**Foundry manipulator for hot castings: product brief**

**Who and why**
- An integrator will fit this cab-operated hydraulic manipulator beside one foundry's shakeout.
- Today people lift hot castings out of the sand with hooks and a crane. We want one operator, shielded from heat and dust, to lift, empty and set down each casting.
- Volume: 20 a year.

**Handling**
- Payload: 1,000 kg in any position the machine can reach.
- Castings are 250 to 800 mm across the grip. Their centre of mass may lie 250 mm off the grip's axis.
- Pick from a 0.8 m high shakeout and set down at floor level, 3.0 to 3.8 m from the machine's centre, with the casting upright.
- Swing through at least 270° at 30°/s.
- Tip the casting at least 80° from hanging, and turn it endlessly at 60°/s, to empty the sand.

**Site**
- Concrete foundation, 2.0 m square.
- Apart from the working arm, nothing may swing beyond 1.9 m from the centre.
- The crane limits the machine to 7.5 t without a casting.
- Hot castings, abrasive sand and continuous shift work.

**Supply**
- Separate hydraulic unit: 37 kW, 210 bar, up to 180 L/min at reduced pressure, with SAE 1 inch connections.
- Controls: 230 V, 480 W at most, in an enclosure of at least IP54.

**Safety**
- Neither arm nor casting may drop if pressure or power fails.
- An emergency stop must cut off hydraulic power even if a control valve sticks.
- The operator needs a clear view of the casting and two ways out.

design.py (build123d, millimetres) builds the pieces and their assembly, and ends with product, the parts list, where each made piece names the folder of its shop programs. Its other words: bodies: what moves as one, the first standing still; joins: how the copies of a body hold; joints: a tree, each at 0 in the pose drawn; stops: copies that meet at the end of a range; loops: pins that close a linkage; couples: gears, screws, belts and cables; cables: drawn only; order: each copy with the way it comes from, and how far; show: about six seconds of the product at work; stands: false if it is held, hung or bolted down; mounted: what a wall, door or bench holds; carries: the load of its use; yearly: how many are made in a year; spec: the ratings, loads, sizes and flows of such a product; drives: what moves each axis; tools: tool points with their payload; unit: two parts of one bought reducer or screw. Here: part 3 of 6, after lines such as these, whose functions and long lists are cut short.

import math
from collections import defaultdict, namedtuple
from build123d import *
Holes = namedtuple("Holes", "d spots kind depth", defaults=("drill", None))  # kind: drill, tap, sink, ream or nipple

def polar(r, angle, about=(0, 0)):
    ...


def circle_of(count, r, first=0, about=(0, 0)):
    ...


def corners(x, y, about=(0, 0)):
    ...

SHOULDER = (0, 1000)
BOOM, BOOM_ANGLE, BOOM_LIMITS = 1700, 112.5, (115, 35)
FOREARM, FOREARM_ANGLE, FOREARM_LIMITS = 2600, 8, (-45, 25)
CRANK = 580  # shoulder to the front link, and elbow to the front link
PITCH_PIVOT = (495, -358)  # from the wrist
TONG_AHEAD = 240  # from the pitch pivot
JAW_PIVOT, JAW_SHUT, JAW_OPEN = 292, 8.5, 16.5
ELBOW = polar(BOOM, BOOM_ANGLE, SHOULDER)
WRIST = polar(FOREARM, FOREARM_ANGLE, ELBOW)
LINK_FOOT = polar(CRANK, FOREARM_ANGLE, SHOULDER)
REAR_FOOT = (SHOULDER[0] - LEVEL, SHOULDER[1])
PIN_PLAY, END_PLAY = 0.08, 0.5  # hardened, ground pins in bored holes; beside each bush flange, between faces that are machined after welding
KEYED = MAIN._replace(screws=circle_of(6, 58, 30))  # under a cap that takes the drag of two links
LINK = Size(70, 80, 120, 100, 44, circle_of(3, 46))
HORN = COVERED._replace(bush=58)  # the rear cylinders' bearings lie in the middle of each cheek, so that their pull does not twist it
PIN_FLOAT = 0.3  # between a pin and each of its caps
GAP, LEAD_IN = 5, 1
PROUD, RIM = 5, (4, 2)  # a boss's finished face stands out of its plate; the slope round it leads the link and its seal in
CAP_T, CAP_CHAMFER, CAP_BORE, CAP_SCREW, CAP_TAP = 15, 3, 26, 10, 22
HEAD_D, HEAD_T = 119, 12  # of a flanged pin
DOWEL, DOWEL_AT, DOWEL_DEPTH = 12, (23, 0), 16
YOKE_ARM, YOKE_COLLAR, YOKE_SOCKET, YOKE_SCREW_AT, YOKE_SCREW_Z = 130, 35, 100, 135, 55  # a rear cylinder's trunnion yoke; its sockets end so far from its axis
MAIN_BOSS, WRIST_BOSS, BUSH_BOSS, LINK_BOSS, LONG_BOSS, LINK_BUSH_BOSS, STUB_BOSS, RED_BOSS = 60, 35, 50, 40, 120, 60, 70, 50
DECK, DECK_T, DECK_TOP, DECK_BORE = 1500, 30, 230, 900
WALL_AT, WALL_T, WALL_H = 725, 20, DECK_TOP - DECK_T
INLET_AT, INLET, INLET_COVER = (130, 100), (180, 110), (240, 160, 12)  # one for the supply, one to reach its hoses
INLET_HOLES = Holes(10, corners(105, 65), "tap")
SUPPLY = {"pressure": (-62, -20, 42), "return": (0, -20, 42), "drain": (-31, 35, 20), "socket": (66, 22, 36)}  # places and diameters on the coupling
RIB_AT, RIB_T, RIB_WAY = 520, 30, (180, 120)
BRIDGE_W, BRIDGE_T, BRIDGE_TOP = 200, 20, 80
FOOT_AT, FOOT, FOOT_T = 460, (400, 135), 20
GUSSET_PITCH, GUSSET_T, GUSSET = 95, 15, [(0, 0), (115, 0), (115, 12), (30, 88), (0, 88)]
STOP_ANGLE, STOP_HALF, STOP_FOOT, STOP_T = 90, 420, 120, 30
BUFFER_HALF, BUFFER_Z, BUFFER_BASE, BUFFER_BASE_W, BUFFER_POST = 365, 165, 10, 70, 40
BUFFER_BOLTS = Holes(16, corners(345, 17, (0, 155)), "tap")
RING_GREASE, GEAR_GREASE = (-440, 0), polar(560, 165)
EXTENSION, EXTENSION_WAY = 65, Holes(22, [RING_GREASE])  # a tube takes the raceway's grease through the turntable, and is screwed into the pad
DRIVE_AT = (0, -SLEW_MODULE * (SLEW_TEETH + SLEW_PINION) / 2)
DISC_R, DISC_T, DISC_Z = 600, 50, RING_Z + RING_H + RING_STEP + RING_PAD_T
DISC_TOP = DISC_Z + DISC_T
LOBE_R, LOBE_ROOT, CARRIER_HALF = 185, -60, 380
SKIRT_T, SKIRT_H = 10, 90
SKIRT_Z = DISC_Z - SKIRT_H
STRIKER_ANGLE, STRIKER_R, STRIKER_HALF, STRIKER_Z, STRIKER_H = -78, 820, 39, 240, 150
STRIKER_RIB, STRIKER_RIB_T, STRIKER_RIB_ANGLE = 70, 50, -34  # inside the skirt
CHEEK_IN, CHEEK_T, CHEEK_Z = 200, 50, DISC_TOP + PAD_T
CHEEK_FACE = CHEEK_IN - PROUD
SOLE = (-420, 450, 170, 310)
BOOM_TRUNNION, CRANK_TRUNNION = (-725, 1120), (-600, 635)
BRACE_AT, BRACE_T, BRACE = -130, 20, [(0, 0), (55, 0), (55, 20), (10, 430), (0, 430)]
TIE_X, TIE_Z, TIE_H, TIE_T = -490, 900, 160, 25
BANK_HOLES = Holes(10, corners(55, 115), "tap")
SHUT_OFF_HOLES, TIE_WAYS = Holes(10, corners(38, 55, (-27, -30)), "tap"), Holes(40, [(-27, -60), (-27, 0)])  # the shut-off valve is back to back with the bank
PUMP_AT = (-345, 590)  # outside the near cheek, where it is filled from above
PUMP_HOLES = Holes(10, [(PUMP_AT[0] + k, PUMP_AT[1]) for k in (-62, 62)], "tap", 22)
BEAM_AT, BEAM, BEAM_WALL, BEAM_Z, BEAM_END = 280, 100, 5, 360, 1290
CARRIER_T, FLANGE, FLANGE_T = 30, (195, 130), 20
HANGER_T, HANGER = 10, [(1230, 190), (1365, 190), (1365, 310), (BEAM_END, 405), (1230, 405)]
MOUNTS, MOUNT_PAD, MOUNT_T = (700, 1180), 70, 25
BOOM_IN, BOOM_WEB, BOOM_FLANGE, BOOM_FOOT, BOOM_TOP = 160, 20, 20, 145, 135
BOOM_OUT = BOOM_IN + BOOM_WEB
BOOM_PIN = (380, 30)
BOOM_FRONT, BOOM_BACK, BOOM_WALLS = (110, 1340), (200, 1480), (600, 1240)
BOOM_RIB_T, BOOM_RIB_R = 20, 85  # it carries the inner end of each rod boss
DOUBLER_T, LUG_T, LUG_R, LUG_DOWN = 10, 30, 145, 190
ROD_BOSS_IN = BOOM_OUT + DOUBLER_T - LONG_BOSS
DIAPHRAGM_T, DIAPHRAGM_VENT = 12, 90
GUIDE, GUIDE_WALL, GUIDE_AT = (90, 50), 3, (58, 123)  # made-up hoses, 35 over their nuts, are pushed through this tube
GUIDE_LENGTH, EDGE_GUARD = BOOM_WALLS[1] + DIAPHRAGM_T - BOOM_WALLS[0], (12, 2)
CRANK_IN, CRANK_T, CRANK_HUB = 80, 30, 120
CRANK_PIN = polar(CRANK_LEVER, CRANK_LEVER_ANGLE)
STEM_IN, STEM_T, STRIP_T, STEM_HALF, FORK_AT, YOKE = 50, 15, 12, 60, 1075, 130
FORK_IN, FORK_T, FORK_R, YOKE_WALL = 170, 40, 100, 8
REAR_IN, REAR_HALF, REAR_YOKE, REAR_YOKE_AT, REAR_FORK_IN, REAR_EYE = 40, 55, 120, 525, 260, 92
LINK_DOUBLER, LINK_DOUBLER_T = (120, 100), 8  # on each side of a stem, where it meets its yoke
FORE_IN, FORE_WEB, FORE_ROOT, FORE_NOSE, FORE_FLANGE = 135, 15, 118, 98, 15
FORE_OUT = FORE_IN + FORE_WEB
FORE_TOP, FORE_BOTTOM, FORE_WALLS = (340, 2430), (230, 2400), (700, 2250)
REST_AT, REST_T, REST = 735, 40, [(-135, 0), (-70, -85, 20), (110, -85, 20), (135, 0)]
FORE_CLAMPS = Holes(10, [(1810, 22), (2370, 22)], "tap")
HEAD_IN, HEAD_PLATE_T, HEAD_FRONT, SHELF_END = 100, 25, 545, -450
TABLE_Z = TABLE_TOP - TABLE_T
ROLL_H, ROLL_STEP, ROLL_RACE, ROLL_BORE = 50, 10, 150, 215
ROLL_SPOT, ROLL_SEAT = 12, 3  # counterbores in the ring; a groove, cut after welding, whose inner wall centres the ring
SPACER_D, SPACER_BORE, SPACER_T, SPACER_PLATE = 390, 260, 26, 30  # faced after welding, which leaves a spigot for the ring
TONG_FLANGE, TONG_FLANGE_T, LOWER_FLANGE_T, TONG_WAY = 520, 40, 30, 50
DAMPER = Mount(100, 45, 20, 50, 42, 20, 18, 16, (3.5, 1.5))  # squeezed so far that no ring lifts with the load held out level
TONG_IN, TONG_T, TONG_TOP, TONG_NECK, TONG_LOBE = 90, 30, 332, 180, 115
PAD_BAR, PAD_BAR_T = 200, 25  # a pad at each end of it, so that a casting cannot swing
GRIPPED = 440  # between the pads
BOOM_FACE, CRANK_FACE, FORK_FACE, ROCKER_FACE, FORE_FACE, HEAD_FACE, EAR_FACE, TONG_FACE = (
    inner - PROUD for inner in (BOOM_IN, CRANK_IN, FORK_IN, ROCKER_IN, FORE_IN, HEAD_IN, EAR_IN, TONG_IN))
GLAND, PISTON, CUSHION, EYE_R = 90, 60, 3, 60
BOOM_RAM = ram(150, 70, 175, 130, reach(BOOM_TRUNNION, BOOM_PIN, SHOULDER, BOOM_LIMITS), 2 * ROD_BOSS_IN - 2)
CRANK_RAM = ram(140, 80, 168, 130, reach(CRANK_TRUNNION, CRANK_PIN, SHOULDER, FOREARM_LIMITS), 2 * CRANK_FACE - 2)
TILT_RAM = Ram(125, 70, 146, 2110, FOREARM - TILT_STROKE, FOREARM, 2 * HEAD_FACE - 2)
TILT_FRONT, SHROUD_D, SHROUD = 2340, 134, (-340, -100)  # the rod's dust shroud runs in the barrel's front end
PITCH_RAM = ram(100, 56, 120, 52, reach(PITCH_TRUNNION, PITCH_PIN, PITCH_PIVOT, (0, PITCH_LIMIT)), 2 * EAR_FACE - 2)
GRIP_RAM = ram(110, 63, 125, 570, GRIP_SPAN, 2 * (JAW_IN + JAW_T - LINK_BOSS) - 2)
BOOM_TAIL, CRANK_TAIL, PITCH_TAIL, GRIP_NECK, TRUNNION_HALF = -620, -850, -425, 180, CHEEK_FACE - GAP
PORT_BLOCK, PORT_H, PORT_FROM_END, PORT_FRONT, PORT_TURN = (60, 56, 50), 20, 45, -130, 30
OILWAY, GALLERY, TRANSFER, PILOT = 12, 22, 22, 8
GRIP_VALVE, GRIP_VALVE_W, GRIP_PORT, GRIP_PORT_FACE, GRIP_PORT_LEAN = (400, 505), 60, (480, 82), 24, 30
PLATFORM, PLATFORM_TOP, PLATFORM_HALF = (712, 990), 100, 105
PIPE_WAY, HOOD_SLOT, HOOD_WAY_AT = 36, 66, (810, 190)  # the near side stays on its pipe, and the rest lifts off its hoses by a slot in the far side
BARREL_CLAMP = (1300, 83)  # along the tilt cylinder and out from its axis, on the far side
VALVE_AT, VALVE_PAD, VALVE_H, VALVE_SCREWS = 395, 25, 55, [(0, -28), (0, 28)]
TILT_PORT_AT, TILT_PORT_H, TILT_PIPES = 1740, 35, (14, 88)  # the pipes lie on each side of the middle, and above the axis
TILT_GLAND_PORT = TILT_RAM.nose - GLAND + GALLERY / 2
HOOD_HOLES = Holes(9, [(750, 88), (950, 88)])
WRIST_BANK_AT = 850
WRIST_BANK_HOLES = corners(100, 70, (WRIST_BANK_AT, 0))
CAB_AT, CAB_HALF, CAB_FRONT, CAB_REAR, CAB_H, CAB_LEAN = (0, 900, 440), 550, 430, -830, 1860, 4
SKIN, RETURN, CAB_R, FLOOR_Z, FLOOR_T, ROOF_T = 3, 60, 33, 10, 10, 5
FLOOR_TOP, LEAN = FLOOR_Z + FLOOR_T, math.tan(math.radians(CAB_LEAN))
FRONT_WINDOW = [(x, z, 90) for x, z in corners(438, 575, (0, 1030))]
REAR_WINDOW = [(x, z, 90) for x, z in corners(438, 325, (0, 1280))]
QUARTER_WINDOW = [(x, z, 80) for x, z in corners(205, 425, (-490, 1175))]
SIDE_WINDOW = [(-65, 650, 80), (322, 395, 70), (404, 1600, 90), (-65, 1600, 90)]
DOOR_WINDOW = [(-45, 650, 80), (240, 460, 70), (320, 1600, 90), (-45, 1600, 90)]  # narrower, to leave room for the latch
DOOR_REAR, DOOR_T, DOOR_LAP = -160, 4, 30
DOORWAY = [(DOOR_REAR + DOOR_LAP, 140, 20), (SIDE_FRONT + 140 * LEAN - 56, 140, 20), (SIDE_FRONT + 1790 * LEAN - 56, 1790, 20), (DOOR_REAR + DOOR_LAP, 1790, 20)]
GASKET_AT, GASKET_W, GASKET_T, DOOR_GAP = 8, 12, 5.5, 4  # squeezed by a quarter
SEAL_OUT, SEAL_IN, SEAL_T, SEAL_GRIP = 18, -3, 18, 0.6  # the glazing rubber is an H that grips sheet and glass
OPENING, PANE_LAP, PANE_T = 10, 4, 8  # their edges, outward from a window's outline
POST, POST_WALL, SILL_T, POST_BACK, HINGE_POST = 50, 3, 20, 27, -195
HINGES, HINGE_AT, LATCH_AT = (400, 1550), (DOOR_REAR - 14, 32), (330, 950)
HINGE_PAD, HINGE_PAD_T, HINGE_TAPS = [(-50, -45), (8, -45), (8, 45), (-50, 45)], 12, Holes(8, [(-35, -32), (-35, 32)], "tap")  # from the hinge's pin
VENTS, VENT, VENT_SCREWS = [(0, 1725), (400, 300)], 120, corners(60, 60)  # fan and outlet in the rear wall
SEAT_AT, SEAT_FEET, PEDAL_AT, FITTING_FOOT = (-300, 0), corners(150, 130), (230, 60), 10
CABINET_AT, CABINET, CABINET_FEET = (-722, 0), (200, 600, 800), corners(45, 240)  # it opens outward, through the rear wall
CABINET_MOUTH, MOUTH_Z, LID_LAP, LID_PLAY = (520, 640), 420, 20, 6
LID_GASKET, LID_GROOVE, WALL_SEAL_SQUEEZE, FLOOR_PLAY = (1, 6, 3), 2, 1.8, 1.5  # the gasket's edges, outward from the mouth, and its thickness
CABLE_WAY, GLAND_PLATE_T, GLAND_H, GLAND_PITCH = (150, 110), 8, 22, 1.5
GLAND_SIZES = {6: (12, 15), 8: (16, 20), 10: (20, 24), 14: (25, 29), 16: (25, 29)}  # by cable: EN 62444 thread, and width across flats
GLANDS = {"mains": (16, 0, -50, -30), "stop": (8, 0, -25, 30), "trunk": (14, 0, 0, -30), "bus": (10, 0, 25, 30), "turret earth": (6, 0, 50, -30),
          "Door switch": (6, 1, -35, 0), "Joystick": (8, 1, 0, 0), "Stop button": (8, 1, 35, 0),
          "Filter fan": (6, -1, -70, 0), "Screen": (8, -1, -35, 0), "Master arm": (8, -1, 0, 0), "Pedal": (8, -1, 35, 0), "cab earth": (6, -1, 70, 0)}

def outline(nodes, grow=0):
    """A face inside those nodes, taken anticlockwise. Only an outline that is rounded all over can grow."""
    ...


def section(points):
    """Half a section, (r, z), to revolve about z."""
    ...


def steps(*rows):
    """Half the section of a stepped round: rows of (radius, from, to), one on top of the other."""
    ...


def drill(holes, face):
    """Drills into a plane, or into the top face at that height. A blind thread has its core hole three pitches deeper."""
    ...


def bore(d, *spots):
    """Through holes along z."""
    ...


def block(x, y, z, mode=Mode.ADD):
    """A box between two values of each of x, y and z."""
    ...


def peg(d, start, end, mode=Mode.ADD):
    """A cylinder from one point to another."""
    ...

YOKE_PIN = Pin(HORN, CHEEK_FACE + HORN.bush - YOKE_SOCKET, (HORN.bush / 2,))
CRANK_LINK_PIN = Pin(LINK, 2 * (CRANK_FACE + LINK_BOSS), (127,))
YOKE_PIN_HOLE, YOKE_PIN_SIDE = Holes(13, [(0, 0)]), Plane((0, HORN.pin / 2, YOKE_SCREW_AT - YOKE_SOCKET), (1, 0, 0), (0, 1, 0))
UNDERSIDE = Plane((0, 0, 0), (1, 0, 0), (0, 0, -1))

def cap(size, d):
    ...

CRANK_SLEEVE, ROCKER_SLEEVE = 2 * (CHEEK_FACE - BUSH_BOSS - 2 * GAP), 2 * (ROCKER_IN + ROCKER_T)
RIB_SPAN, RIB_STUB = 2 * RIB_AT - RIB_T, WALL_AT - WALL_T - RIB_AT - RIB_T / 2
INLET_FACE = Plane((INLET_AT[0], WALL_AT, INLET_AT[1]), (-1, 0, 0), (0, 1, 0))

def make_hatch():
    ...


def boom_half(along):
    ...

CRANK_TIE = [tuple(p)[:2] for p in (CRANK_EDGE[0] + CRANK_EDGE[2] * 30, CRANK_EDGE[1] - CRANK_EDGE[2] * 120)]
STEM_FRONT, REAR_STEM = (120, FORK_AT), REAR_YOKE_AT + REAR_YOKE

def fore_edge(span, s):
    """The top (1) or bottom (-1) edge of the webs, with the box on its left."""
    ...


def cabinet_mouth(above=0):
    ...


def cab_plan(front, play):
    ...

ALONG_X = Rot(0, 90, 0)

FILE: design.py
def barrel(ram, tail, flange, nose=None, cap_port=None):
    """Adds the tube and its bolted gland; gives the room in which the piston runs, with a gallery beyond each end of the stroke."""
    front, nose = ram.nose - GLAND, nose or ram.nose
    back = front - (ram.open - ram.shut) - PISTON
    revolve(ALONG_X * steps((ram.outside / 2, tail, nose - 45), (flange / 2, nose - 45, nose)), Axis.X)
    for y, z in circle_of(8, flange / 2 - 11, 22.5):
        peg(16, (nose, y, z), (nose + 10, y, z))
    cap_end = [(GALLERY, cap_port - GALLERY / 2, back)] if cap_port else []
    return ALONG_X * steps(*cap_end, (ram.bore / 2 + 0.05, back, front), (ram.bore / 2 - 12, front, front + GALLERY), (ram.rod / 2 + 0.05, front + GALLERY, ram.nose))


def oilway(start, port):
    """Along the barrel from a start to a port, and from there in to the axis."""
    start, port = Vector(start), Vector(port)
    peg(OILWAY, start, port + (port - start).normalized() * 7, Mode.SUBTRACT)
    peg(OILWAY - 2, port, (port.X, 0, 0), Mode.SUBTRACT)


def ports(ram, tail, up):
    """The middles of a rear cylinder's two valve blocks, each with z pointing away from the barrel."""
    return [Pos(x, 0, 0) * Rot(90 - up * PORT_TURN, 0, 0) * Pos(0, 0, ram.outside / 2 + PORT_H) for x in (tail + PORT_FROM_END, PORT_FRONT)]


BOOM_PORTS, CRANK_PORTS = ports(BOOM_RAM, BOOM_TAIL, -1), ports(CRANK_RAM, CRANK_TAIL, 1)


def trunnions(ram, half, length):
    block((-length, length), (-half, half), (-ram.outside / 2 - 8, ram.outside / 2 + 8))
    for s in (-1, 1):
        peg(LINK.pin, (0, s * half, 0), (0, s * (half - 46), 0), Mode.SUBTRACT)


def trunnion_yoke(ram):
    """A collar with an arm out to each cheek; a pin is screwed fast in each arm."""
    r = YOKE_ARM / 2
    peg(ram.outside + 2 * YOKE_COLLAR, (-r - 3, 0, 0), (r + 3, 0, 0))
    revolve(Rot(90, 0, 0) * section([(0, -TRUNNION_HALF), (r - RIM[0], -TRUNNION_HALF), (r, RIM[1] - TRUNNION_HALF), (r, TRUNNION_HALF - RIM[1]),
                                     (r - RIM[0], TRUNNION_HALF), (0, TRUNNION_HALF)]), Axis.Y)
    for s in (-1, 1):
        peg(HORN.pin, (0, s * TRUNNION_HALF, 0), (0, s * YOKE_SOCKET, 0), Mode.SUBTRACT)
        for d, floor in ((20, YOKE_SCREW_Z), (YOKE_PIN_HOLE.d, 0), (12, -r)):
            peg(d, (0, s * YOKE_SCREW_AT, r), (0, s * YOKE_SCREW_AT, floor), Mode.SUBTRACT)


def rear_barrel(ram, tail, flange, valves, up):
    """The rear valve feeds the cap end, the front one the gland by a transfer pipe; a pilot line joins the two."""
    cap_valve, rod_valve = valves
    at = lambda valve, x, y=0, z=0: (valve * Pos(x, y, z)).position
    gland = at(rod_valve, ram.nose - GLAND + GALLERY / 2 - PORT_FRONT)
    with BuildPart() as piece:
        room = barrel(ram, tail, flange, cap_port=tail + PORT_FROM_END)
        trunnion_yoke(ram)
        for valve in valves:
            with Locations(valve * Pos(0, 0, -5)):
                Box(*PORT_BLOCK)
            peg(28, at(valve, 0), at(valve, 0, z=38))
        peg(TRANSFER, at(rod_valve, 0), at(rod_valve, -PORT_FRONT - 50))
        peg(PILOT, at(cap_valve, 0, -22 * up, -10), at(rod_valve, 0, -22 * up, -10))
        revolve(room, Axis.X, mode=Mode.SUBTRACT)
        oilway(at(cap_valve, PORT_BLOCK[0] / 2), at(cap_valve, 0))
        oilway(at(rod_valve, -PORT_BLOCK[0] / 2), gland)
    return piece.part


def eye(width, neck, d):
    """A bushed eye at the origin and its neck along x."""
    peg(2 * EYE_R, (0, -width / 2, 0), (0, width / 2, 0))
    peg(d, (0, 0, 0), (neck, 0, 0))
    peg(LINK.pin, (0, -width, 0), (0, width, 0), Mode.SUBTRACT)


def rod(ram, shrouded=False):
    """Eye, chromed rod, and piston with a groove for its seal."""
    face, r = ram.nose - GLAND - ram.open, ram.bore / 2
    with BuildPart() as piece:
        revolve(ALONG_X * steps((r, face - PISTON, face - 42), (r - 6, face - 42, face - 28), (r, face - 28, face), (ram.rod / 2, face, -EYE_R + 10)), Axis.X)
        if shrouded:
            peg(SHROUD_D, (SHROUD[0], 0, 0), (SHROUD[1], 0, 0))
            peg(SHROUD_D - 8, (SHROUD[0], 0, 0), (SHROUD[1] - 10, 0, 0), Mode.SUBTRACT)
            peg(ram.rod, (SHROUD[0], 0, 0), (SHROUD[1], 0, 0))
            block((SHROUD[1], 0), (-ram.eye / 2 + 4, ram.eye / 2 - 4), (-EYE_R + 4, EYE_R - 4))
        eye(ram.eye, -EYE_R, min(ram.rod, ram.eye - 2))
    return piece.part


def make_boom_barrel():
    return rear_barrel(BOOM_RAM, BOOM_TAIL, 190, BOOM_PORTS, -1)


def make_boom_rod():
    return rod(BOOM_RAM)


def make_crank_barrel():
    return rear_barrel(CRANK_RAM, CRANK_TAIL, 185, CRANK_PORTS, 1)


def make_crank_rod():
    return rod(CRANK_RAM)


def make_pitch_barrel():
    """Its valves lie in the trunnion block, over the gland; a transfer pipe feeds the cap end."""
    z = PITCH_RAM.outside / 2
    with BuildPart() as piece:
        room = barrel(PITCH_RAM, PITCH_TAIL, 130)
        trunnions(PITCH_RAM, HEAD_IN - GAP, 50)
        peg(14, (-45, 48, z - 8), (PITCH_TAIL + 10, 48, z - 8))
        block((PITCH_TAIL, PITCH_TAIL + 30), (20, 58), (20, z + 2))
        revolve(room, Axis.X, mode=Mode.SUBTRACT)
    return piece.part


def make_pitch_rod():
    return rod(PITCH_RAM)


def make_tilt_barrel():
    """The piston works in its front end, between the port block and the gland's port; the rest is a tube that carries the valves."""
    r, (y, z) = TILT_RAM.outside / 2, TILT_PIPES
    with BuildPart() as piece:
        room = barrel(TILT_RAM, 95, 176, TILT_FRONT, TILT_PORT_AT)
        revolve(ALONG_X * section([(0, 1850), (r, 1850), (r + 4, 1865), (r + 4, 2230), (88, 2295), (0, 2295)]), Axis.X)
        block((0, 100), (2 - ROCKER_FACE, ROCKER_FACE - 2), (4 - EYE_R, EYE_R - 4))
        eye(2 * ROCKER_FACE - 2, 100, 100)
        block((740, 975), (-70, 70), (0, PLATFORM_TOP))
        block(PLATFORM, (-PLATFORM_HALF, PLATFORM_HALF), (PLATFORM_TOP - 28, PLATFORM_TOP))
        block((VALVE_AT - 50, VALVE_AT + 50), (-40, 40), (0, r + VALVE_PAD))
        block((BARREL_CLAMP[0] - 20, BARREL_CLAMP[0] + 20), (0, BARREL_CLAMP[1]), (-40, 40))
        block((TILT_PORT_AT - 50, TILT_PORT_AT + 50), (-45, 45), (0, r + TILT_PORT_H))
        block((TILT_GLAND_PORT - 20, TILT_GLAND_PORT + 20), (y - 18, y + 18), (0, z + 14))
        revolve(room, Axis.X, mode=Mode.SUBTRACT)
        oilway((TILT_PORT_AT - 50, -y, z), (TILT_PORT_AT, -y, z))
        oilway((TILT_GLAND_PORT - 20, y, z), (TILT_GLAND_PORT, y, z))
        peg(16, (PLATFORM[0], -y, z), (PLATFORM[1], -y, z), Mode.SUBTRACT)  # the pipes pass through the saddle
        peg(16, (PLATFORM[0], y, z), (TILT_PORT_AT + 50, y, z), Mode.SUBTRACT)
        peg(SHROUD_D + 1, (TILT_RAM.nose, 0, 0), (TILT_FRONT, 0, 0), Mode.SUBTRACT)
        peg(TILT_RAM.bore, (130, 0, 0), (TILT_PORT_AT - 60, 0, 0), Mode.SUBTRACT)
        peg(8, (200, 0, 0), (200, 0, -r), Mode.SUBTRACT)  # drain
        peg(10, (*BARREL_CLAMP, 0), (BARREL_CLAMP[0], BARREL_CLAMP[1] - 17, 0), Mode.SUBTRACT)
        drill(Holes(10, WRIST_BANK_HOLES, "drill", 22), PLATFORM_TOP)
        drill(Holes(8, VALVE_SCREWS, "drill", 20), Plane.XY.offset(r + VALVE_PAD).shift_origin((VALVE_AT, 0, r + VALVE_PAD)))
        for x, z in HOOD_HOLES.spots:
            for s in (-1, 1):
                peg(8, (x, s * PLATFORM_HALF, z), (x, s * (PLATFORM_HALF - 20), z), Mode.SUBTRACT)
    return piece.part


def make_tilt_rod():
    return rod(TILT_RAM, shrouded=True)


def make_grip_barrel():
    (back, front), top = GRIP_VALVE, GRIP_PORT[1]
    head, foot = (polar(s * GRIP_PORT_FACE / 2, 90 - GRIP_PORT_LEAN, GRIP_PORT) for s in (1, -1))
    notch = foot[0] - (top - foot[1]) / math.tan(math.radians(GRIP_PORT_LEAN))
    with BuildPart() as piece:
        room = barrel(GRIP_RAM, GRIP_NECK, GRIP_RAM.outside + 2)
        eye(GRIP_RAM.eye, GRIP_NECK, 70)
        extrude(Plane.XZ * outline([(back, 0), (front, 0), (front, head[1]), head, foot, (notch, top), (back, top)]), amount=GRIP_VALVE_W / 2, both=True)  # pilot check valve
        peg(14, (GRIP_NECK + 40, 32, 60), (GRIP_RAM.nose - GLAND + GALLERY, 32, 60))  # transfer pipes to both ends
        for x in (GRIP_NECK + 40, GRIP_RAM.nose - GLAND):
            block((x, x + GALLERY), (20, 41), (40, 69))
        revolve(room, Axis.X, mode=Mode.SUBTRACT)
    return piece.part


def make_grip_rod():
    return rod(GRIP_RAM)


def make_holding_valve():
    """A counterbalance valve in each of the tilt cylinder's lines: they come in above, and leave below by steel pipes."""
    with BuildPart() as piece:
        block((-55, 55), (-40, 40), (0, VALVE_H))
        for x in (-30, 30):
            peg(30, (x, -62, 28), (x, 62, 28))
        bore(9, *VALVE_SCREWS)
    return piece.part


# ================================================================ bought: valves and supply
def valve_bank(sections, pitch, half, height, feet, face):
    """Proportional valves side by side along y, each with two coils; face is half the length of a valve's port face."""
    width = sections * pitch / 2
    with BuildPart() as piece:
        block((-feet[0][0] - 15, feet[0][0] + 15), (-feet[0][1] - 15, feet[0][1] + 15), (0, 12))
        block((-half, half), (-width, width), (12, height))
        for k in range(sections):
            y = (k + 0.5) * pitch - width
            block((-face, face), (y - pitch / 2 + 2, y + pitch / 2 - 2), (height, height + 50))
            peg(38, (-face - 50, y, height + 27), (face + 50, y, height + 27))
        bore(11, *feet)
    return piece.part


def make_turret_valves():
    return valve_bank(3, 60, 68, 70, BANK_HOLES.spots, 48)


def make_wrist_valves():
    """The grip's pressure-reducing valve lies on its section; an adaptor brings one tilt port out through the hood."""
    x, z = HOOD_WAY_AT[0] - WRIST_BANK_AT, HOOD_WAY_AT[1] - PLATFORM_TOP
    with BuildPart() as piece:
        add(valve_bank(4, 46, 82, 150, [(a - WRIST_BANK_AT, b) for a, b in WRIST_BANK_HOLES], 30))
        block((-28, 28), (48, 90), (200, 245))
        peg(36, (0, 69, 245), (0, 69, 295))
        peg(28, (x, -90, z), (x, -128, z))
    return piece.part


SHUT_OFF = ((-95, 30), (-155, 50), (-130, 0))  # on the front of the turret's tie, in its axes


def make_shut_off_valve():
    """Two seat valves in series, each with a switch on its poppet, and a third that dumps the banks to tank; springs work all three."""
    with BuildPart() as piece:
        block(*SHUT_OFF)
        for y in (-115, -30):
            peg(42, (-27, y, SHUT_OFF[2][0]), (-27, y, SHUT_OFF[2][0] - 65))
            peg(18, (-27, y, SHUT_OFF[2][0] - 65), (-27, y, SHUT_OFF[2][0] - 85))
        peg(36, (-27, SHUT_OFF[1][1], -70), (-27, SHUT_OFF[1][1] + 45, -70))
        for x, y in TIE_WAYS.spots:  # sealed tubes take pressure and return through the tie to the bank
            peg(TIE_WAYS.d - 2, (x, y, 0), (x, y, TIE_T))
        for x, y in SHUT_OFF_HOLES.spots:
            peg(11, (x, y, 0), (x, y, -12), Mode.SUBTRACT)
            peg(18, (x, y, -12), (x, y, SHUT_OFF[2][0]), Mode.SUBTRACT)
    return piece.part


def make_supply_coupling():
    """Pressure and return, SAE 1 inch; the case drain; a keyed socket for power and for the pump's two stop channels."""
    with BuildPart() as piece:
        add(make_hatch())
        for x, y, d in SUPPLY.values():
            peg(d, (x, y, -35), (x, y, 60))
    return piece.part


def make_grease_pump():
    """Drawn upright, with z out of its wall: the outlets face -x, the reservoir and its lid are on top."""
    with BuildPart() as piece:
        block((-75, 75), (-45, 45), (0, 12))
        block((-48, 48), (-45, 45), (12, 98))
        peg(80, (0, 45, 54), (0, 115, 54))
        peg(86, (0, 115, 54), (0, 127, 54))
        bore(11, *[(x - PUMP_AT[0], y - PUMP_AT[1]) for x, y in PUMP_HOLES.spots])
    return piece.part


# ================================================================ bought: the cab's glass and fittings, insides
def glazing(window, sheet):
    """Glazing rubber about the middle of its sheet; its locking strip is drawn as one with it."""
    with BuildPart() as piece:
        extrude(outline(window, SEAL_OUT), amount=SEAL_T / 2, both=True)
        extrude(outline(window, SEAL_IN), amount=SEAL_T, both=True, mode=Mode.SUBTRACT)
        extrude(outline(window, PANE_LAP), amount=PANE_T / 2 - SEAL_GRIP, both=True, mode=Mode.SUBTRACT)
        extrude(outline(window, SEAL_OUT + 1) - outline(window, OPENING), amount=sheet / 2 - SEAL_GRIP, both=True, mode=Mode.SUBTRACT)
    return piece.part


def make_front_seal():
    return glazing(FRONT_WINDOW, SKIN)


def make_rear_seal():
    """The second way out: a ring inside pulls the locking strip, and the pane is pushed out."""
    top = REAR_WINDOW[0][1]
    with BuildPart() as piece:
        add(glazing(REAR_WINDOW, SKIN))
        with BuildSketch(Plane.XY.offset(-SEAL_T / 2)), Locations((0, top - 20)):
            Circle(30)
            Circle(22, mode=Mode.SUBTRACT)
        extrude(amount=-4)
    return piece.part


def make_side_seal():
    return glazing(SIDE_WINDOW, DOOR_T)


def make_door_seal():
    return glazing(DOOR_WINDOW, DOOR_T)


def make_quarter_seal():
    return glazing(QUARTER_WINDOW, SKIN)


def pane(window):
    with BuildPart() as piece:
        extrude(outline(window, PANE_LAP), amount=PANE_T / 2, both=True)
    return piece.part


def make_side_pane():
    return pane(SIDE_WINDOW)


def make_front_pane():
    return pane(FRONT_WINDOW)


def make_rear_pane():
    return pane(REAR_WINDOW)


def make_door_pane():
    return pane(DOOR_WINDOW)


def make_quarter_pane():
    return pane(QUARTER_WINDOW)


def make_hinge_post():
    """Its pin lies on z; its pad is at y = -20. The heel of the other half meets the raised block."""
    with BuildPart() as piece:
        block((-50, 8), (HINGE_PAD_T - HINGE_AT[1], -14), (-45, 45))
        for x, z in HINGE_TAPS.spots:
            peg(9, (x, -20, z), (x, -14, z), Mode.SUBTRACT)
        block((-50, -16), (-14, -5), (-20, 20))
        for s in (-1, 1):
            block((-12, 8), (-14, 0), (s * 20.5, s * 45))
            peg(24, (0, 0, s * 20.5), (0, 0, s * 45))
        peg(12, (0, 0, -45), (0, 0, 45))
    return piece.part


def make_hinge_leaf():
    with BuildPart() as piece:
        peg(24, (0, 0, -20), (0, 0, 20))
        block((0, 60), (-6, 4), (-20, 20))
        block((20, 60), (DOOR_GAP + DOOR_T - HINGE_AT[1], 0), (-20, 20))
        block((-5, 5), (0, 30), (-20, 20))
        bore(12.1)
    return piece.part


def make_door_gasket():
    with BuildPart() as piece:  # a thin-walled hollow section, of which only the outside is drawn
        extrude(outline(DOORWAY, GASKET_AT + GASKET_W), amount=GASKET_T)
        extrude(outline(DOORWAY, GASKET_AT), amount=GASKET_T, mode=Mode.SUBTRACT)
    return piece.part


CAM_FACE, CAM_T, CAM_SQUARE, LATCH_SCREWS = -DOOR_T - DOOR_GAP - SKIN - POST, 8, 5, [(0, -45), (0, 45)]  # the latch's z points out of the door, its y down


def make_latch_plate():
    """A lug on the spindle turns a quarter in it."""
    with BuildPart() as piece:
        block((-25, 25), (-58, 58), (0, 18))
        peg(44, (0, 0, 4.9), (0, 0, 13.1), Mode.SUBTRACT)
        block((-24, -4), (-24, 24), (4, 14))
        block((-24, 24), (4, 24), (4, 14))
        bore(16.1)
        drill(Holes(6, LATCH_SCREWS, "drill", 15), UNDERSIDE)
    return piece.part


def make_latch_handle():
    with BuildPart() as piece:
        peg(16, (0, 0, CAM_FACE), (0, 0, 50))
        block((0, 20), (-4, 4), (5, 13))
        peg(22, (0, -12, 50), (0, 120, 50))
        block((-5, 5), (-5, 5), (CAM_FACE - CAM_SQUARE, CAM_FACE))
        peg(6, (0, 0, CAM_FACE - CAM_T), (0, 0, CAM_FACE + 8), Mode.SUBTRACT)
    return piece.part


def make_latch_cam():
    """Its ramp draws the door on to the gasket; its lever opens the door from inside."""
    with BuildPart() as piece:
        extrude(Plane.YZ.offset(-15) * outline([(-20, -CAM_T), (25, -CAM_T), (25, -4), (8, 0), (-20, 0)]), amount=95)
        block((-10, 10), (-60, -15), (-CAM_T, 0))
        peg(22, (0, -50, -CAM_T - 6), (0, -140, -CAM_T - 6))
        block((-5.05, 5.05), (-5.05, 5.05), (-CAM_SQUARE, 0), Mode.SUBTRACT)
        bore(6.6)
    return piece.part


def make_door_switch():
    """It looks at the door's top rail."""
    with BuildPart() as piece:
        block((-75, 35), (-20, 20), (0, 4))
        block((-75, -35), (-15, 15), (-3, 35))
    return piece.part


def vent(depth):
    with BuildPart() as piece:
        block((-75, 75), (-75, 75), (0, depth))
        peg(VENT, (0, 0, 0), (0, 0, depth - 3), Mode.SUBTRACT)
        for y in range(-45, 46, 15):
            block((-35, 35), (y - 4, y + 4), (depth - 3, depth), Mode.SUBTRACT)
        drill(Holes(6, VENT_SCREWS, "drill", 16), UNDERSIDE)
    return piece.part


def make_filter_fan():
    return vent(55)


def make_air_outlet():
    return vent(25)


def make_seat():
    with BuildPart() as piece:
        profile = [(-250, 365, 30), (235, 365, 30), (235, 490, 50), (-150, 465, 30), (-205, 1050, 35), (-285, 1050, 35)]
        extrude(Plane.XZ * outline(profile), amount=235, both=True)
        block((-170, 170), (-150, 150), (0, FITTING_FOOT))
        block((-125, 125), (-105, 105), (FITTING_FOOT, 370))
        drill(Holes(11, SEAT_FEET, "drill", FITTING_FOOT), FITTING_FOOT)
    return piece.part


def desk_unit(half=(45, 75), height=50):
    block((-half[0], half[0]), (-half[1], half[1]), (0, height))
    drill(Holes(6, [(0, -62), (0, 62)], "drill", 14), UNDERSIDE)


def make_master_arm():
    """A small copy of the arm, with the grip under the operator's hand."""
    with BuildPart() as piece:
        desk_unit()
        peg(70, (0, 0, 50), (0, 0, 100))
        peg(26, (0, 0, 90), (-50, 0, 240))
        peg(44, (-50, -22, 240), (-50, 22, 240))
        peg(22, (-50, 0, 240), (150, 0, 265))
        peg(38, (150, 0, 280), (155, 0, 160))
    return piece.part


def make_joystick():
    with BuildPart() as piece:
        desk_unit()
        revolve(section([(0, 50), (36, 50), (12, 95), (12, 110), (20, 120), (20, 200), (12, 210), (0, 210)]))
    return piece.part


def make_stop_button():
    with BuildPart() as piece:
        desk_unit()
        revolve(steps((11, 50, 68), (20, 68, 82)))
        peg(22, (0, 48, 50), (0, 48, 60))  # start
    return piece.part


def make_screen():
    with BuildPart() as piece:
        desk_unit(height=16)
        peg(30, (0, 0, 10), (65, 0, 190))
        with Locations(Pos(65, 0, 230) * Rot(0, 0, -45) * Rot(0, 20, 0)):
            Box(36, 190, 140)
    return piece.part


def make_pedal():
    with BuildPart() as piece:
        block((-110, 110), (-90, 90), (0, FITTING_FOOT))
        extrude(Plane.XZ * outline([(-100, 8), (100, 8), (100, 80), (-100, 30)]), amount=55, both=True)
        bore(11, (0, -75), (0, 75))
    return piece.part


CABINET_WALL, CABINET_WAY, RAIL_X = 2, 60, 12 - CABINET[0] / 2
RAIL_UNITS = {"PLC": ((0, 620), (460, 130, 110)), "Power supply": ((130, 400), (170, 125, 125)), "Safety relay": ((-150, 400), (110, 115, 100)),
              "Mains breaker": ((130, 220), (54, 85, 70)), "Earth bar": ((-20, 220), (80, 44, 20))}  # place; width, height, depth
CABINET_LID_HOLES = corners((CABINET_MOUTH[0] + LID_LAP) / 2, CABINET_MOUTH[1] / 3, (0, MOUTH_Z))
RAIL_HOLES = {name: [(y + s * (size[0] / 2 + 12), z) for s in (-1, 1)] for name, ((y, z), size) in RAIL_UNITS.items()}


def round_mouth(inner, outer):
    """A band round the cabinet's mouth."""
    return outline(cabinet_mouth(), outer) - outline(cabinet_mouth(), inner)


def gland_place(name):
    """In the cabinet's axes, which are the cab's turned half round; z points out of the wall."""
    _, face, x, y = GLANDS[name]
    return Pos(-x, -face * CABINET[1] / 2, CABINET_WAY) * Rot(90 * face, 0, 0) if face else Pos(-x, -y, 0) * Rot(180, 0, 0)


def make_cabinet():
    """Open toward +x, with a tapped mounting plate, tapped gland plates and a groove for the lid's gasket."""
    x, y, z = CABINET[0] / 2, CABINET[1] / 2, CABINET[2]
    with BuildPart() as piece:
        block((-x, x), (-y, y), (0, z))
        block((RAIL_X, x - 14), (GLAND_PLATE_T - y, y - GLAND_PLATE_T), (FITTING_FOOT, 2 * CABINET_WAY), Mode.SUBTRACT)
        block((RAIL_X, x - 14), (CABINET_WALL - y, y - CABINET_WALL), (2 * CABINET_WAY, z - CABINET_WALL), Mode.SUBTRACT)
        extrude(Plane.YZ.offset(x) * outline(cabinet_mouth()), amount=-14, mode=Mode.SUBTRACT)
        extrude(Plane.YZ.offset(x) * round_mouth(*LID_GASKET[:2]), amount=-LID_GROOVE, mode=Mode.SUBTRACT)
        drill(Holes(11, CABINET_FEET, "drill", FITTING_FOOT), FITTING_FOOT)
        for name, (cable, *_) in GLANDS.items():
            drill(Holes(GLAND_SIZES[cable][0], [(0, 0)], "drill", FITTING_FOOT), Plane(gland_place(name)))
        for b, c in CABINET_LID_HOLES:
            peg(6, (x, b, c), (x - 14, b, c), Mode.SUBTRACT)
        for b, c in sum(RAIL_HOLES.values(), []):
            peg(6, (RAIL_X, b, c), (-x, b, c), Mode.SUBTRACT)
    return piece.part


def make_cabinet_lid():
    with BuildPart() as piece:
        extrude(outline(cabinet_mouth(), LID_LAP), amount=4)
        drill(Holes(6.6, CABINET_LID_HOLES), 4)
    return piece.part


def make_lid_gasket():
    with BuildPart() as piece:
        extrude(round_mouth(*LID_GASKET[:2]), amount=LID_GASKET[2])
    return piece.part


def make_cabinet_seal():
    """It grips the edge of the opening in the cab's rear wall, and presses on the cabinet's face, at z = 0."""
    edge, wall = LID_LAP + LID_PLAY, CABINET_AT[0] - CABINET[0] / 2 - CAB_REAR - SKIN
    with BuildPart() as piece:
        extrude(Pos(0, 0, -WALL_SEAL_SQUEEZE) * round_mouth(edge - 3, edge + 9), amount=WALL_SEAL_SQUEEZE + wall + 2 * SKIN)
        extrude(Pos(0, 0, wall + SEAL_GRIP) * round_mouth(edge, edge + 10), amount=SKIN - 2 * SEAL_GRIP, mode=Mode.SUBTRACT)
    return piece.part


def make_floor_seal():
    """A bead in the gap between the cab's floor and its walls."""
    with BuildPart() as piece:
        extrude(outline(cab_plan(CAB_FRONT + FLOOR_TOP * LEAN, 0)) - outline(cab_plan(CAB_FRONT, FLOOR_PLAY)), amount=FLOOR_T)
    return piece.part


def rail_unit(name, modules):
    width, height, depth = RAIL_UNITS[name][1]
    with BuildPart() as piece:
        block((-width / 2 - 22, width / 2 + 22), (-20, 20), (0, 6))
        for k in range(modules):
            block((width * (k / modules - 0.5) + 1, width * ((k + 1) / modules - 0.5) - 1), (-height / 2, height / 2), (4, depth))
        bore(6.6, (-width / 2 - 12, 0), (width / 2 + 12, 0))
    return piece.part


def make_plc():
    return rail_unit("PLC", 6)


def make_power_supply():
    return rail_unit("Power supply", 1)


def make_safety_relay():
    return rail_unit("Safety relay", 2)


def make_mains_breaker():
    return rail_unit("Mains breaker", 3)


def make_earth_bar():
    return rail_unit("Earth bar", 5)


BLOCK, LEDGE = (680, GRIPPED, 290), (18, 235, 14)  # ledge: width, height over the foot, thickness


def make_engine_block():
    """The casting that the tong holds; a rib on each side lies on the pads."""
    x, y, z = BLOCK[0] / 2, BLOCK[1] / 2, BLOCK[2]
    with BuildPart() as piece:
        extrude(Plane.XZ * outline([(15 - x, 0), (x, 0), (x - 25, 150), (x, 170), (x - 5, z - 30), (x + 25, z - 30), (x + 25, z), (-x, z), (-x - 10, 170),
                                    (20 - x, 100)]), amount=y, both=True)
        block((-x, PAD_BAR / 2), (-y - LEDGE[0], y + LEDGE[0]), (LEDGE[1], LEDGE[1] + LEDGE[2]))
        for k in (-1.5, -0.5, 0.5, 1.5):
            peg(125, (k * 155, 0, z), (k * 155, 0, 90), Mode.SUBTRACT)
        block((45 - x, x - 45), (55 - y, y - 55), (0, 100), Mode.SUBTRACT)
        for s in (-1, 1):
            for pocket in ([(40 - x, 25, 10), (230, 25, 10), (130, 100, 30), (40 - x, 110, 10)], [(110, 135, 20), (270, 100, 20), (260, 240, 20), (110, 240, 20)]):
                extrude(Plane.XZ.offset(s * y) * outline(pocket), amount=-s * 35, mode=Mode.SUBTRACT)
            peg(50, (60 - x, s * y, 190), (60 - x, s * (y - 60), 190), Mode.SUBTRACT)
            peg(45, (x + 30, s * 100, 200), (x - 50, s * 100, 200), Mode.SUBTRACT)
    return piece.part


# ================================================================ where everything goes, how it is joined, and in which order
# Frames are MAG-welded, with fillet legs of 0.7 of the thinner plate and bevelled butt joints; welds and bevels are not drawn
# Full-penetration welds, bevelled from both sides, with ground toes: jaw plates, finger flanges and finger webs to their cuffs; and, with cover fillets of 6 at most,
#   table ribs and ears to the rotator table (5 clear of the union) and tong plates to the lower flange (6 clear of the dampers).
# Bosses and sleeves are welded in a bevel from each side of their plates, and the bead stays under their faces. The ring spacer is welded in a bevel, flush with its rim.
# The striker has a fillet of 12 all round; the slew stops have it on the three sides away from the buffer, over a seam that is dressed flush.
# Each frame is then faced and line-bored from one set-up, and painted before its bushes are pressed in.
# The cab's sheet is stitch-welded and its seams are sealed.
LOCKED = ", thread lock"  # on every screw but those of the cab's plastic fittings and of the cabinet
PLACES, BODIES, JOINS = defaultdict(list), defaultdict(list, plinth=[]), []
UP, DOWN, AHEAD, BACK, NEAR, FAR = (0, 0, 1), (0, 0, -1), (1, 0, 0), (-1, 0, 0), (0, -1, 0), (0, 1, 0)


def frame(at, angle=0):
    """A link's own axes: x along it, y along its pivots."""
    return Pos(at[0], 0, at[1]) * Rot(0, -angle, 0)


def toward(a, b):
    return frame(a, math.degrees(math.atan2(b[1] - a[1], b[0] - a[0])))


def side(y, at=(0, 0)):
    """A plate that is drawn in the arm's plane, from y toward the near side."""
    return Pos(at[0], y, at[1]) * Rot(90, 0, 0)


def sides(inner, thickness, at=(0, 0)):
    return [side(-inner, at), side(inner + thickness, at)]


def ends(at, y):
    """Both ends of a pivot, near and far, each with z pointing outward."""
    return [Pos(at[0], -y, at[1]) * Rot(90, 0, 0), Pos(at[0], y, at[1]) * Rot(-90, 0, 0)]


def across(a, b):
    """A plate between two side plates, left of the line from a to b."""
    return toward(a, b) * Pos(math.dist(a, b) / 2, 0, 0)


def on(place, spots, z=0):
    return [place * Pos(x, y, z) for x, y in spots]


def point(place, at=(0, 0, 0)):
    return [round(v, 3) for v in (place * Pos(*at)).position]


def heading(place, way):
    return [round(v, 5) for v in (place * Pos(*way)).position - place.position]


class Bench:
    """Builds one sub-assembly, step by step, in the axes of its link."""

    def __init__(self, name, body, at=Location()):
        self.name, self.body, self.at, self.steps = name, body, at, []

    def copy(self, piece, place, body=None):
        PLACES[piece].append(self.at * place)
        name = f"{piece}-{len(PLACES[piece])}"
        BODIES[body or self.body].append(name)
        return name

    def step(self, names, way, travel):
        self.steps.append({"put": names, "from": way, "travel": travel} if self.steps else {"put": names})

    def by(self, *moves):
        """The last step goes by these moves, from its place outward."""
        self.steps[-1] = {"put": self.steps[-1]["put"], "path": [heading(self.at, move) for move in moves]}

    def poured(self):
        """The last step's piece is made where it lies."""
        self.steps[-1] = {"put": self.steps[-1]["put"], "in_place": "poured"}

    def put(self, piece, places, way=None, travel=150, to=(), each=(), join="weld", body=None):
        """Copies come in from way, or down their own z; all are joined to those in "to", and each to its own in the lists of "each"."""
        places = places if isinstance(places, list) else [places]
        names, batches = [self.copy(piece, p, body) for p in places], defaultdict(list)
        for k, (name, place) in enumerate(zip(names, places)):
            own = way[k] if isinstance(way, list) else way
            batches[tuple(heading(self.at, own) if own else heading(self.at * place, UP))].append(name)
            JOINS.extend([name, other, join] for other in [*to, *[mates[k] for mates in each]])
        for direction, batch in batches.items():
            self.step(batch, direction, travel)
        return names

    def unit(self, parts, way=UP, travel=300):
        """The parts of one bought unit: (piece, place, body)."""
        names = [self.copy(*part) for part in parts]
        self.step(names, heading(self.at, way), travel)
        return names

    def take(self, other, way=UP, travel=600):
        self.steps.append({"group": other.name, "steps": other.steps})
        self.steps.append({"put": ["@" + other.name], **({"from": heading(other.at, way), "travel": travel} if len(self.steps) > 1 else {})})

    def within(self, at, body):
        """The same steps, continued on another link."""
        other = Bench(self.name, body, at)
        other.steps = self.steps
        return other

    def screws(self, size, places, lock=LOCKED):
        return self.put(f"Screw {size}{lock}", places, travel=int(size.split("x")[1]) + 5)

    def bosses(self, pieces, at, y, *plates):
        """A boss in the near and in the far plate."""
        pieces = pieces if isinstance(pieces, tuple) else (pieces, pieces)
        return [self.put(piece, place, to=[pair[k] for pair in plates])[0] for k, (piece, place) in enumerate(zip(pieces, ends(at, y)))]

    def sleeve(self, piece, at, length, plates):
        return self.put(piece, ends(at, -length / 2)[0], travel=length + 30, to=plates) * 2

    def bushes(self, piece, at, y, seats, seal=None):
        """A bush in each seat, and a dust seal stretched over its flange."""
        names = self.put(piece, ends(at, y), travel=60, each=[seats], join="press")
        self.put(seal or piece.replace("bush", "seal"), ends(at, y), travel=20, each=[names], join="press")

    def isolated(self, name, mount, plate_t, places, length):
        """Closes each mount over its floating plate: rebound ring, sleeve and screw."""
        top = mount.high + plate_t
        self.put(f"{name} ring", [p * Pos(0, 0, top) for p in places], travel=30)
        self.put(f"{name} sleeve", places, travel=top + mount.rebound + 10)
        self.screws(f"M{mount.screw}x{length}", [p * Pos(0, 0, top + mount.rebound + mount.washer - mount.sunk) for p in places])

    def capped(self, piece, pin, cap, at):
        """A through pin, its nipples, its dowels unless it has tongues, and a cap on each end."""
        half = pin.length / 2
        name = self.put(piece, ends(at, -half)[0], travel=pin.length + 20)
        if pin.size != KEYED:
            self.put("Dowel", [end * Pos(*DOWEL_AT, -DOWEL_DEPTH) for end in ends(at, half)], travel=30, to=name, join="press")
        self.put("Grease nipple", ends(at, half), travel=20)
        self.put(cap, ends(at, half + PIN_FLOAT), travel=30)
        self.put("Cap screw" + LOCKED, [p for end in ends(at, half + PIN_FLOAT) for p in on(end, pin.size.screws, CAP_T)], travel=35)

    def flanged(self, piece, pin, places):
        self.put(piece, places, travel=pin.length + 20)
        self.put(("Painted screw" if piece in PAINTED_PINS else "Cap screw") + LOCKED, [p for end in places for p in on(end, pin.size.screws, HEAD_T)], travel=35)
        self.put("Grease nipple", [end * Pos(0, 0, HEAD_T) for end in places], travel=20)

    def yoked(self, ram_at, body):
        """A rear cylinder's two pins, their cross screws, and a cap over each."""
        in_yoke, caps = self.within(ram_at, body), ends(in_plane(ram_at, (0, 0)), CHEEK_FACE + MAIN_BOSS)
        in_yoke.put("Yoke pin", ends((0, 0), YOKE_SOCKET), travel=YOKE_PIN.length + 10)
        in_yoke.screws("M12x110", [Pos(0, s * YOKE_SCREW_AT, YOKE_SCREW_Z) for s in (-1, 1)])
        in_yoke.put("Grease nipple", ends((0, 0), YOKE_SOCKET + YOKE_PIN.length), travel=20)
        self.put("Horn cap", caps, travel=30)
        self.put("Painted screw" + LOCKED, [p for end in caps for p in on(end, HORN.screws, CAP_T)], travel=35)


FLIP = Rot(180, 0, 0)
PAINTED_PINS = ["Trunnion pin", "Head pin", "Boom rod pin", "Crank rod pin"]
BOOM_AT, CRANK_AT, FOREARM_AT = frame(SHOULDER, BOOM_ANGLE), frame(SHOULDER, FOREARM_ANGLE), frame(ELBOW, FOREARM_ANGLE)
FRONT_AT, REAR_AT, ROCKER_AT, HEAD_AT = frame(LINK_FOOT, BOOM_ANGLE), frame(REAR_FOOT, BOOM_ANGLE), frame(ELBOW), frame(WRIST)
BRACKET_AT = HEAD_AT * frame(PITCH_PIVOT)
TABLE_AT = BRACKET_AT * Pos(TONG_AHEAD, 0, TABLE_Z)
ROLL_AT = TABLE_AT * Pos(0, 0, ROLL_SEAT - ROLL_H - ROLL_STEP)
UPPER_AT = ROLL_AT * Rot(0, 0, 90) * Pos(0, 0, -SPACER_T - TONG_FLANGE_T)
TONG_AT = UPPER_AT * Pos(0, 0, -DAMPER.high - LOWER_FLANGE_T - TONG_TOP)
JAWS_AT = [TONG_AT * Rot(0, 0, turn) * Pos(JAW_PIVOT, 0, 0) for turn in (0, 180)]
CAB = Pos(*CAB_AT)

EARTH_AT = {"plinth": (-260, -60, BRIDGE_TOP), "turret": (-460, 315, DISC_TOP), "cab": (-580, -345, FLOOR_TOP)}


def in_plane(place, at):
    """A link's point in the arm's plane."""
    return point(place, (at[0], 0, at[1]))[::2]


def cylinder(bench, name, pivot, pin, way, travel):
    """Puts a cylinder between two points of the bench's plane; gives its axes."""
    at, length = toward(pivot, pin), math.dist(pivot, pin)
    bench.unit([(f"{name} barrel", at, f"{name.lower()} barrel"), (f"{name} rod", at * Pos(length, 0, 0), f"{name.lower()} rod")], heading(at, way), travel)
    return bench.at * at


# ---------------------------------------------------------------- plinth
plinth = Bench("plinth", "plinth")
QUARTERS = [Rot(0, 0, 90 * k) for k in range(4)]
deck = plinth.put("Deck", Pos(0, 0, WALL_H))
WALLS = [("Plinth wall", QUARTERS[0]), ("Inlet wall", QUARTERS[1]), ("Inlet wall", Pos(0, 0, WALL_H) * FLIP * QUARTERS[1]), ("Plinth wall", QUARTERS[3])]
walls = [plinth.put(piece, at, DOWN, 250, to=deck)[0] for piece, at in WALLS]
JOINS += [[walls[k - 1], walls[k], "weld"] for k in range(4)]
upright = lambda x, y, turn: Pos(x, y, WALL_H / 2) * Rot(0, 0, turn) * side(RIB_T / 2)
long_ribs = plinth.put("Long rib", [upright(s * RIB_AT, 0, 90) for s in (1, -1)], DOWN, 250, to=deck, each=[walls[:2], walls[:1:-1]])
plinth.put("Cross rib", [upright(0, s * RIB_AT, 0) for s in (1, -1)], DOWN, 250, to=deck + long_ribs)
plinth.put("Short rib", [upright(x, y, 0) for x, y in corners(RIB_AT + (RIB_T + RIB_STUB) / 2, RIB_AT)], DOWN, 250, each=[walls, [long_ribs[k] for k in (0, 1, 1, 0)]])
bridge = plinth.put("Bridge", Pos(0, 0, BRIDGE_TOP - BRIDGE_T), DOWN, to=long_ribs)
plinth.put("Earth stud", Pos(*EARTH_AT["plinth"]), to=bridge)
for k, turn in enumerate(QUARTERS):
    for s, wall in ((1, walls[k]), (-1, walls[(k + 1) % 4])):
        at, out = turn * Pos(s * FOOT_AT, WALL_AT, 0), tuple(heading(turn, FAR))
        foot = plinth.put("Foot", at, out, to=[wall])
        plinth.put("Foot gusset", [at * Pos(j * GUSSET_PITCH, 0, FOOT_T) * Rot(0, 0, 90) * side(GUSSET_T / 2) for j in (-1, 0, 1)], out, to=foot + [wall])
plinth.put("Ring seat", Pos(0, 0, DECK_TOP), to=deck)
STOP_PLACE = Rot(0, 0, STOP_ANGLE + 90) * side(-DECK / 2)
pad = plinth.put("Stop pad", STOP_PLACE * Pos(0, 0, WALL_AT - DECK / 2), to=walls[:2] + deck)
plinth.put("Slew stop", on(STOP_PLACE, [(s * (STOP_HALF + BUFFER_HALF + END_PLAY) / 2, (STOP_FOOT + DECK_TOP) / 2) for s in (-1, 1)]), to=pad + deck)
plinth.unit([("Stop buffer", STOP_PLACE), ("Buffer plunger", STOP_PLACE, "buffer plunger")], FAR, 100)
plinth.screws("M16x50", on(STOP_PLACE, BUFFER_BOLTS.spots, STOP_T))
INLET_PLACE = QUARTERS[1] * INLET_FACE.location
HATCH_PLACE = Pos(0, -2 * INLET_AT[0], 0) * INLET_PLACE
plinth.put("Supply coupling", INLET_PLACE)
plinth.screws("M10x25", on(INLET_PLACE, INLET_HOLES.spots, INLET_COVER[2]))

# ---------------------------------------------------------------- turret
turret = Bench("turret", "turret")
table = turret.put("Turntable", Pos(0, 0, DISC_Z))
turret.put("Skirt", [Pos(0, 0, SKIRT_Z), Pos(0, 0, DISC_Z) * Rot(0, 180, 0)], DOWN, to=table)
nose = turret.put("Skirt nose", Pos(0, 0, SKIRT_Z), DOWN, to=table)
turret.put("Ring pad", Pos(0, 0, DISC_Z) * FLIP, to=table)
CARRIER_FACE = Pos(0, DISC_R, BEAM_Z) * Rot(-90, 0, 0)
turret.put("Carrier plate", CARRIER_FACE, to=table)
turret.put("Earth stud", Pos(*EARTH_AT["turret"]), to=table)
turret.put("Drive pad", Pos(0, 0, DISC_TOP), to=table)
turret.put("Striker", Rot(0, 0, STRIKER_ANGLE) * Pos(0, 0, STRIKER_Z), DOWN, 200, to=nose + table)
RIB_END = math.sqrt((LOBE_R - SKIRT_T) ** 2 - (STRIKER_RIB_T / 2) ** 2)
turret.put("Striker rib", Pos(*DRIVE_AT) * Rot(0, 0, STRIKER_RIB_ANGLE) * side(STRIKER_RIB_T / 2, (RIB_END - STRIKER_RIB / 2, SKIRT_Z + SKIRT_H / 2)),
           DOWN, to=nose + table)
soles = turret.put("Sole", [Pos((SOLE[0] + SOLE[1]) / 2, s * (SOLE[2] + SOLE[3]) / 2, DISC_TOP) for s in (-1, 1)], to=table)
cheeks = turret.put("Cheek", sides(CHEEK_IN, CHEEK_T), UP, each=[soles])
turret.put("Cheek brace", [Pos(BRACE_AT, s * (CHEEK_IN + CHEEK_T), CHEEK_Z) * Rot(0, 0, s * 90) * side(BRACE_T / 2) for s in (-1, 1)], [NEAR, FAR], each=[soles, cheeks])
TIE_PLACE = Pos(TIE_X + TIE_T, 0, TIE_Z) * Rot(0, -90, 0)
turret.put("Turret tie", TIE_PLACE, BACK, 500, to=cheeks)
turret.bosses("Main boss", SHOULDER, CHEEK_FACE, cheeks)
horns = {spot: turret.bosses("Horn boss", spot, CHEEK_FACE, cheeks) for spot in (BOOM_TRUNNION, CRANK_TRUNNION)}
STUB_OUT = REAR_FORK_IN - GAP  # the rear link's pins go in from between the cheeks, as the cab stands close outside
turret.bosses("Stub boss", REAR_FOOT, -STUB_OUT, cheeks[::-1])
for spot, seats in horns.items():
    turret.bushes("Horn bush", spot, -CHEEK_FACE, seats[::-1], "Link seal")
turret.put("Nipple extension", Pos(*RING_GREASE, DISC_Z), travel=80)
turret.put("Grease nipple", [Pos(*RING_GREASE, DISC_Z + EXTENSION), Pos(*GEAR_GREASE, DISC_TOP)], travel=20)

carrier = Bench("cab carrier", "turret")
FLANGES = [CARRIER_FACE * Pos(s * BEAM_AT, 0, CARRIER_T) for s in (-1, 1)]
tread = carrier.put("Step", Pos(0, 0, HANGER[0][1]))
hangers = carrier.put("Step hanger", [Rot(0, 0, 90) * p for p in sides(BEAM_AT + BEAM / 2, HANGER_T)][::-1], [BACK, AHEAD], to=tread)
beams = carrier.put("Cab beam", [p * Pos(0, 0, FLANGE_T) for p in FLANGES], UP, each=[hangers])
carrier.put("Beam flange", FLANGES, NEAR, each=[beams])
MOUNT_PLACES = [Pos(s * BEAM_AT, y, BEAM_Z + BEAM / 2) for s in (-1, 1) for y in MOUNTS]
carrier.put("Mount pad", MOUNT_PLACES, each=[[beams[0]] * 2 + [beams[1]] * 2])

# ---------------------------------------------------------------- crank, with the forearm's cylinder
crank = Bench("crank", "crank", CRANK_AT)
tie = crank.put("Crank tie", across(*CRANK_TIE))
plates = crank.put("Crank plate", sides(CRANK_IN, CRANK_T), [NEAR, FAR], to=tie)
seats = crank.sleeve("Crank sleeve", (0, 0), CRANK_SLEEVE, plates)
for spot in ((CRANK, 0), CRANK_PIN):
    crank.bosses(("Tapped boss", "Link boss"), spot, CRANK_FACE, plates)
crank.bushes("Main bush", (0, 0), CRANK_SLEEVE / 2, seats)
CRANK_RAM_AT = cylinder(crank.within(Location(), "crank"), "Crank", CRANK_TRUNNION, in_plane(CRANK_AT, CRANK_PIN), BACK, 300)
crank.flanged("Crank rod pin", CRANK_LINK_PIN, ends(CRANK_PIN, CRANK_FACE + LINK_BOSS)[:1])

# ---------------------------------------------------------------- boom
boom = Bench("boom", "boom", BOOM_AT)
boom_edge = lambda span, s: [(a, s * boom_half(a)) for a in span][::-s]
front = boom.put("Boom front", across(*boom_edge(BOOM_FRONT, -1)))
webs = boom.put("Boom web", sides(BOOM_IN, BOOM_WEB), [NEAR, FAR], to=front)
DIAPHRAGMS = [Pos(along + DIAPHRAGM_T, 0, 0) * Rot(0, -90, 0) for along in BOOM_WALLS]
diaphragms = [boom.put(piece, at, UP, 300, to=webs + front)[0] for piece, at in zip(("Lower diaphragm", "Upper diaphragm"), DIAPHRAGMS)]
GUIDE_PLACE = DIAPHRAGMS[1] * Pos(*GUIDE_AT)
guide = boom.put("Hose guide", GUIDE_PLACE, AHEAD, 1300, to=diaphragms)
ribs = boom.put("Boom rib", sides(ROD_BOSS_IN + PROUD, BOOM_RIB_T), UP, 300, to=diaphragms[:1] + front)
boom.put("Boom back", across(*boom_edge(BOOM_BACK, 1)), UP, to=webs + ribs + diaphragms)
doublers = boom.put("Boom doubler", sides(BOOM_OUT, DOUBLER_T), [NEAR, FAR], each=[webs])
lugs = boom.put("Elbow lug", sides(BOOM_OUT, LUG_T, (BOOM, 0)), [NEAR, FAR], each=[webs])
seats = boom.bosses("Main bush boss", (0, 0), CHEEK_FACE - GAP - BUSH_BOSS, webs, doublers)
boom.bosses(("Trunnion boss", "Long boss"), BOOM_PIN, ROD_BOSS_IN, webs, doublers, ribs)
boom.bosses("Main boss", (BOOM, 0), BOOM_FACE, webs, lugs)
boom.bushes("Main bush", (0, 0), CHEEK_FACE - GAP, seats)
boom.put("Edge guard", GUIDE_PLACE * Pos(0, 0, GUIDE_LENGTH), to=guide, join="glue")
boom.by((-100, 0, 0), (0, 0, -134), (-370, 0, 0), (0, 0, 320))
boom.put("Edge guard", GUIDE_PLACE * FLIP, travel=650, to=guide, join="glue")

# ---------------------------------------------------------------- forearm
forearm = Bench("forearm", "forearm", FOREARM_AT)
bottom = forearm.put("Forearm bottom", across(*fore_edge(FORE_BOTTOM, -1)))
webs = [forearm.put(piece, at, way, to=bottom)[0] for piece, at, way in zip(("Near forearm web", "Far forearm web"), sides(FORE_IN, FORE_WEB), (NEAR, FAR))]
for piece, along in zip(("Rear diaphragm", "Front diaphragm"), FORE_WALLS):
    forearm.put(piece, Pos(along, 0, 0) * Rot(0, 90, 0), UP, 250, to=webs + bottom)
doublers = forearm.put("Forearm doubler", sides(FORE_OUT, DOUBLER_T), [NEAR, FAR], each=[webs])
link_seats = forearm.bosses("Link bush boss", (CRANK, 0), FORK_FACE - GAP - LINK_BUSH_BOSS, webs, doublers)
forearm.put("Forearm top", across(*fore_edge(FORE_TOP, 1)), UP, to=webs)
forearm.put("Forearm rest", toward(*fore_edge((REST_AT, FOREARM), -1)) * side(REST_T / 2), DOWN, to=bottom)
seats = forearm.bosses("Main bush boss", (0, 0), FORE_OUT - BUSH_BOSS, webs)
forearm.bosses("Wrist boss", (FOREARM, 0), FORE_FACE, webs)
forearm.bushes("Main bush", (0, 0), FORE_OUT, seats)
forearm.bushes("Link bush", (CRANK, 0), FORK_FACE - GAP, link_seats)
FORE_CLAMP_PLACES = [ends(spot, FORE_OUT)[0] for spot in FORE_CLAMPS.spots]
forearm.put("Hose clamp", FORE_CLAMP_PLACES)
forearm.screws("M10x25", [p * Pos(0, 0, 12) for p in FORE_CLAMP_PLACES])

# ---------------------------------------------------------------- links and rocker
link = Bench("front link", "front link", FRONT_AT)
face = link.put("Front link face", across(*[(a, -STEM_HALF) for a in STEM_FRONT]))
plates = link.put("Front link side", sides(STEM_IN, STEM_T), [NEAR, FAR], to=face)
back = link.put("Front link back", side(STEM_IN), UP, to=plates)
yoke = link.put("Front yoke", side(FORK_IN, (FORK_AT + YOKE / 2, 0)), AHEAD, to=plates + face + back)
link.put("Link doubler", sides(STEM_IN + STEM_T, LINK_DOUBLER_T, (FORK_AT - LINK_DOUBLER[0] / 2, 0)), [NEAR, FAR], to=yoke, each=[plates])
arms = link.put("Fork arm", sides(FORK_IN, FORK_T), [NEAR, FAR], to=yoke)
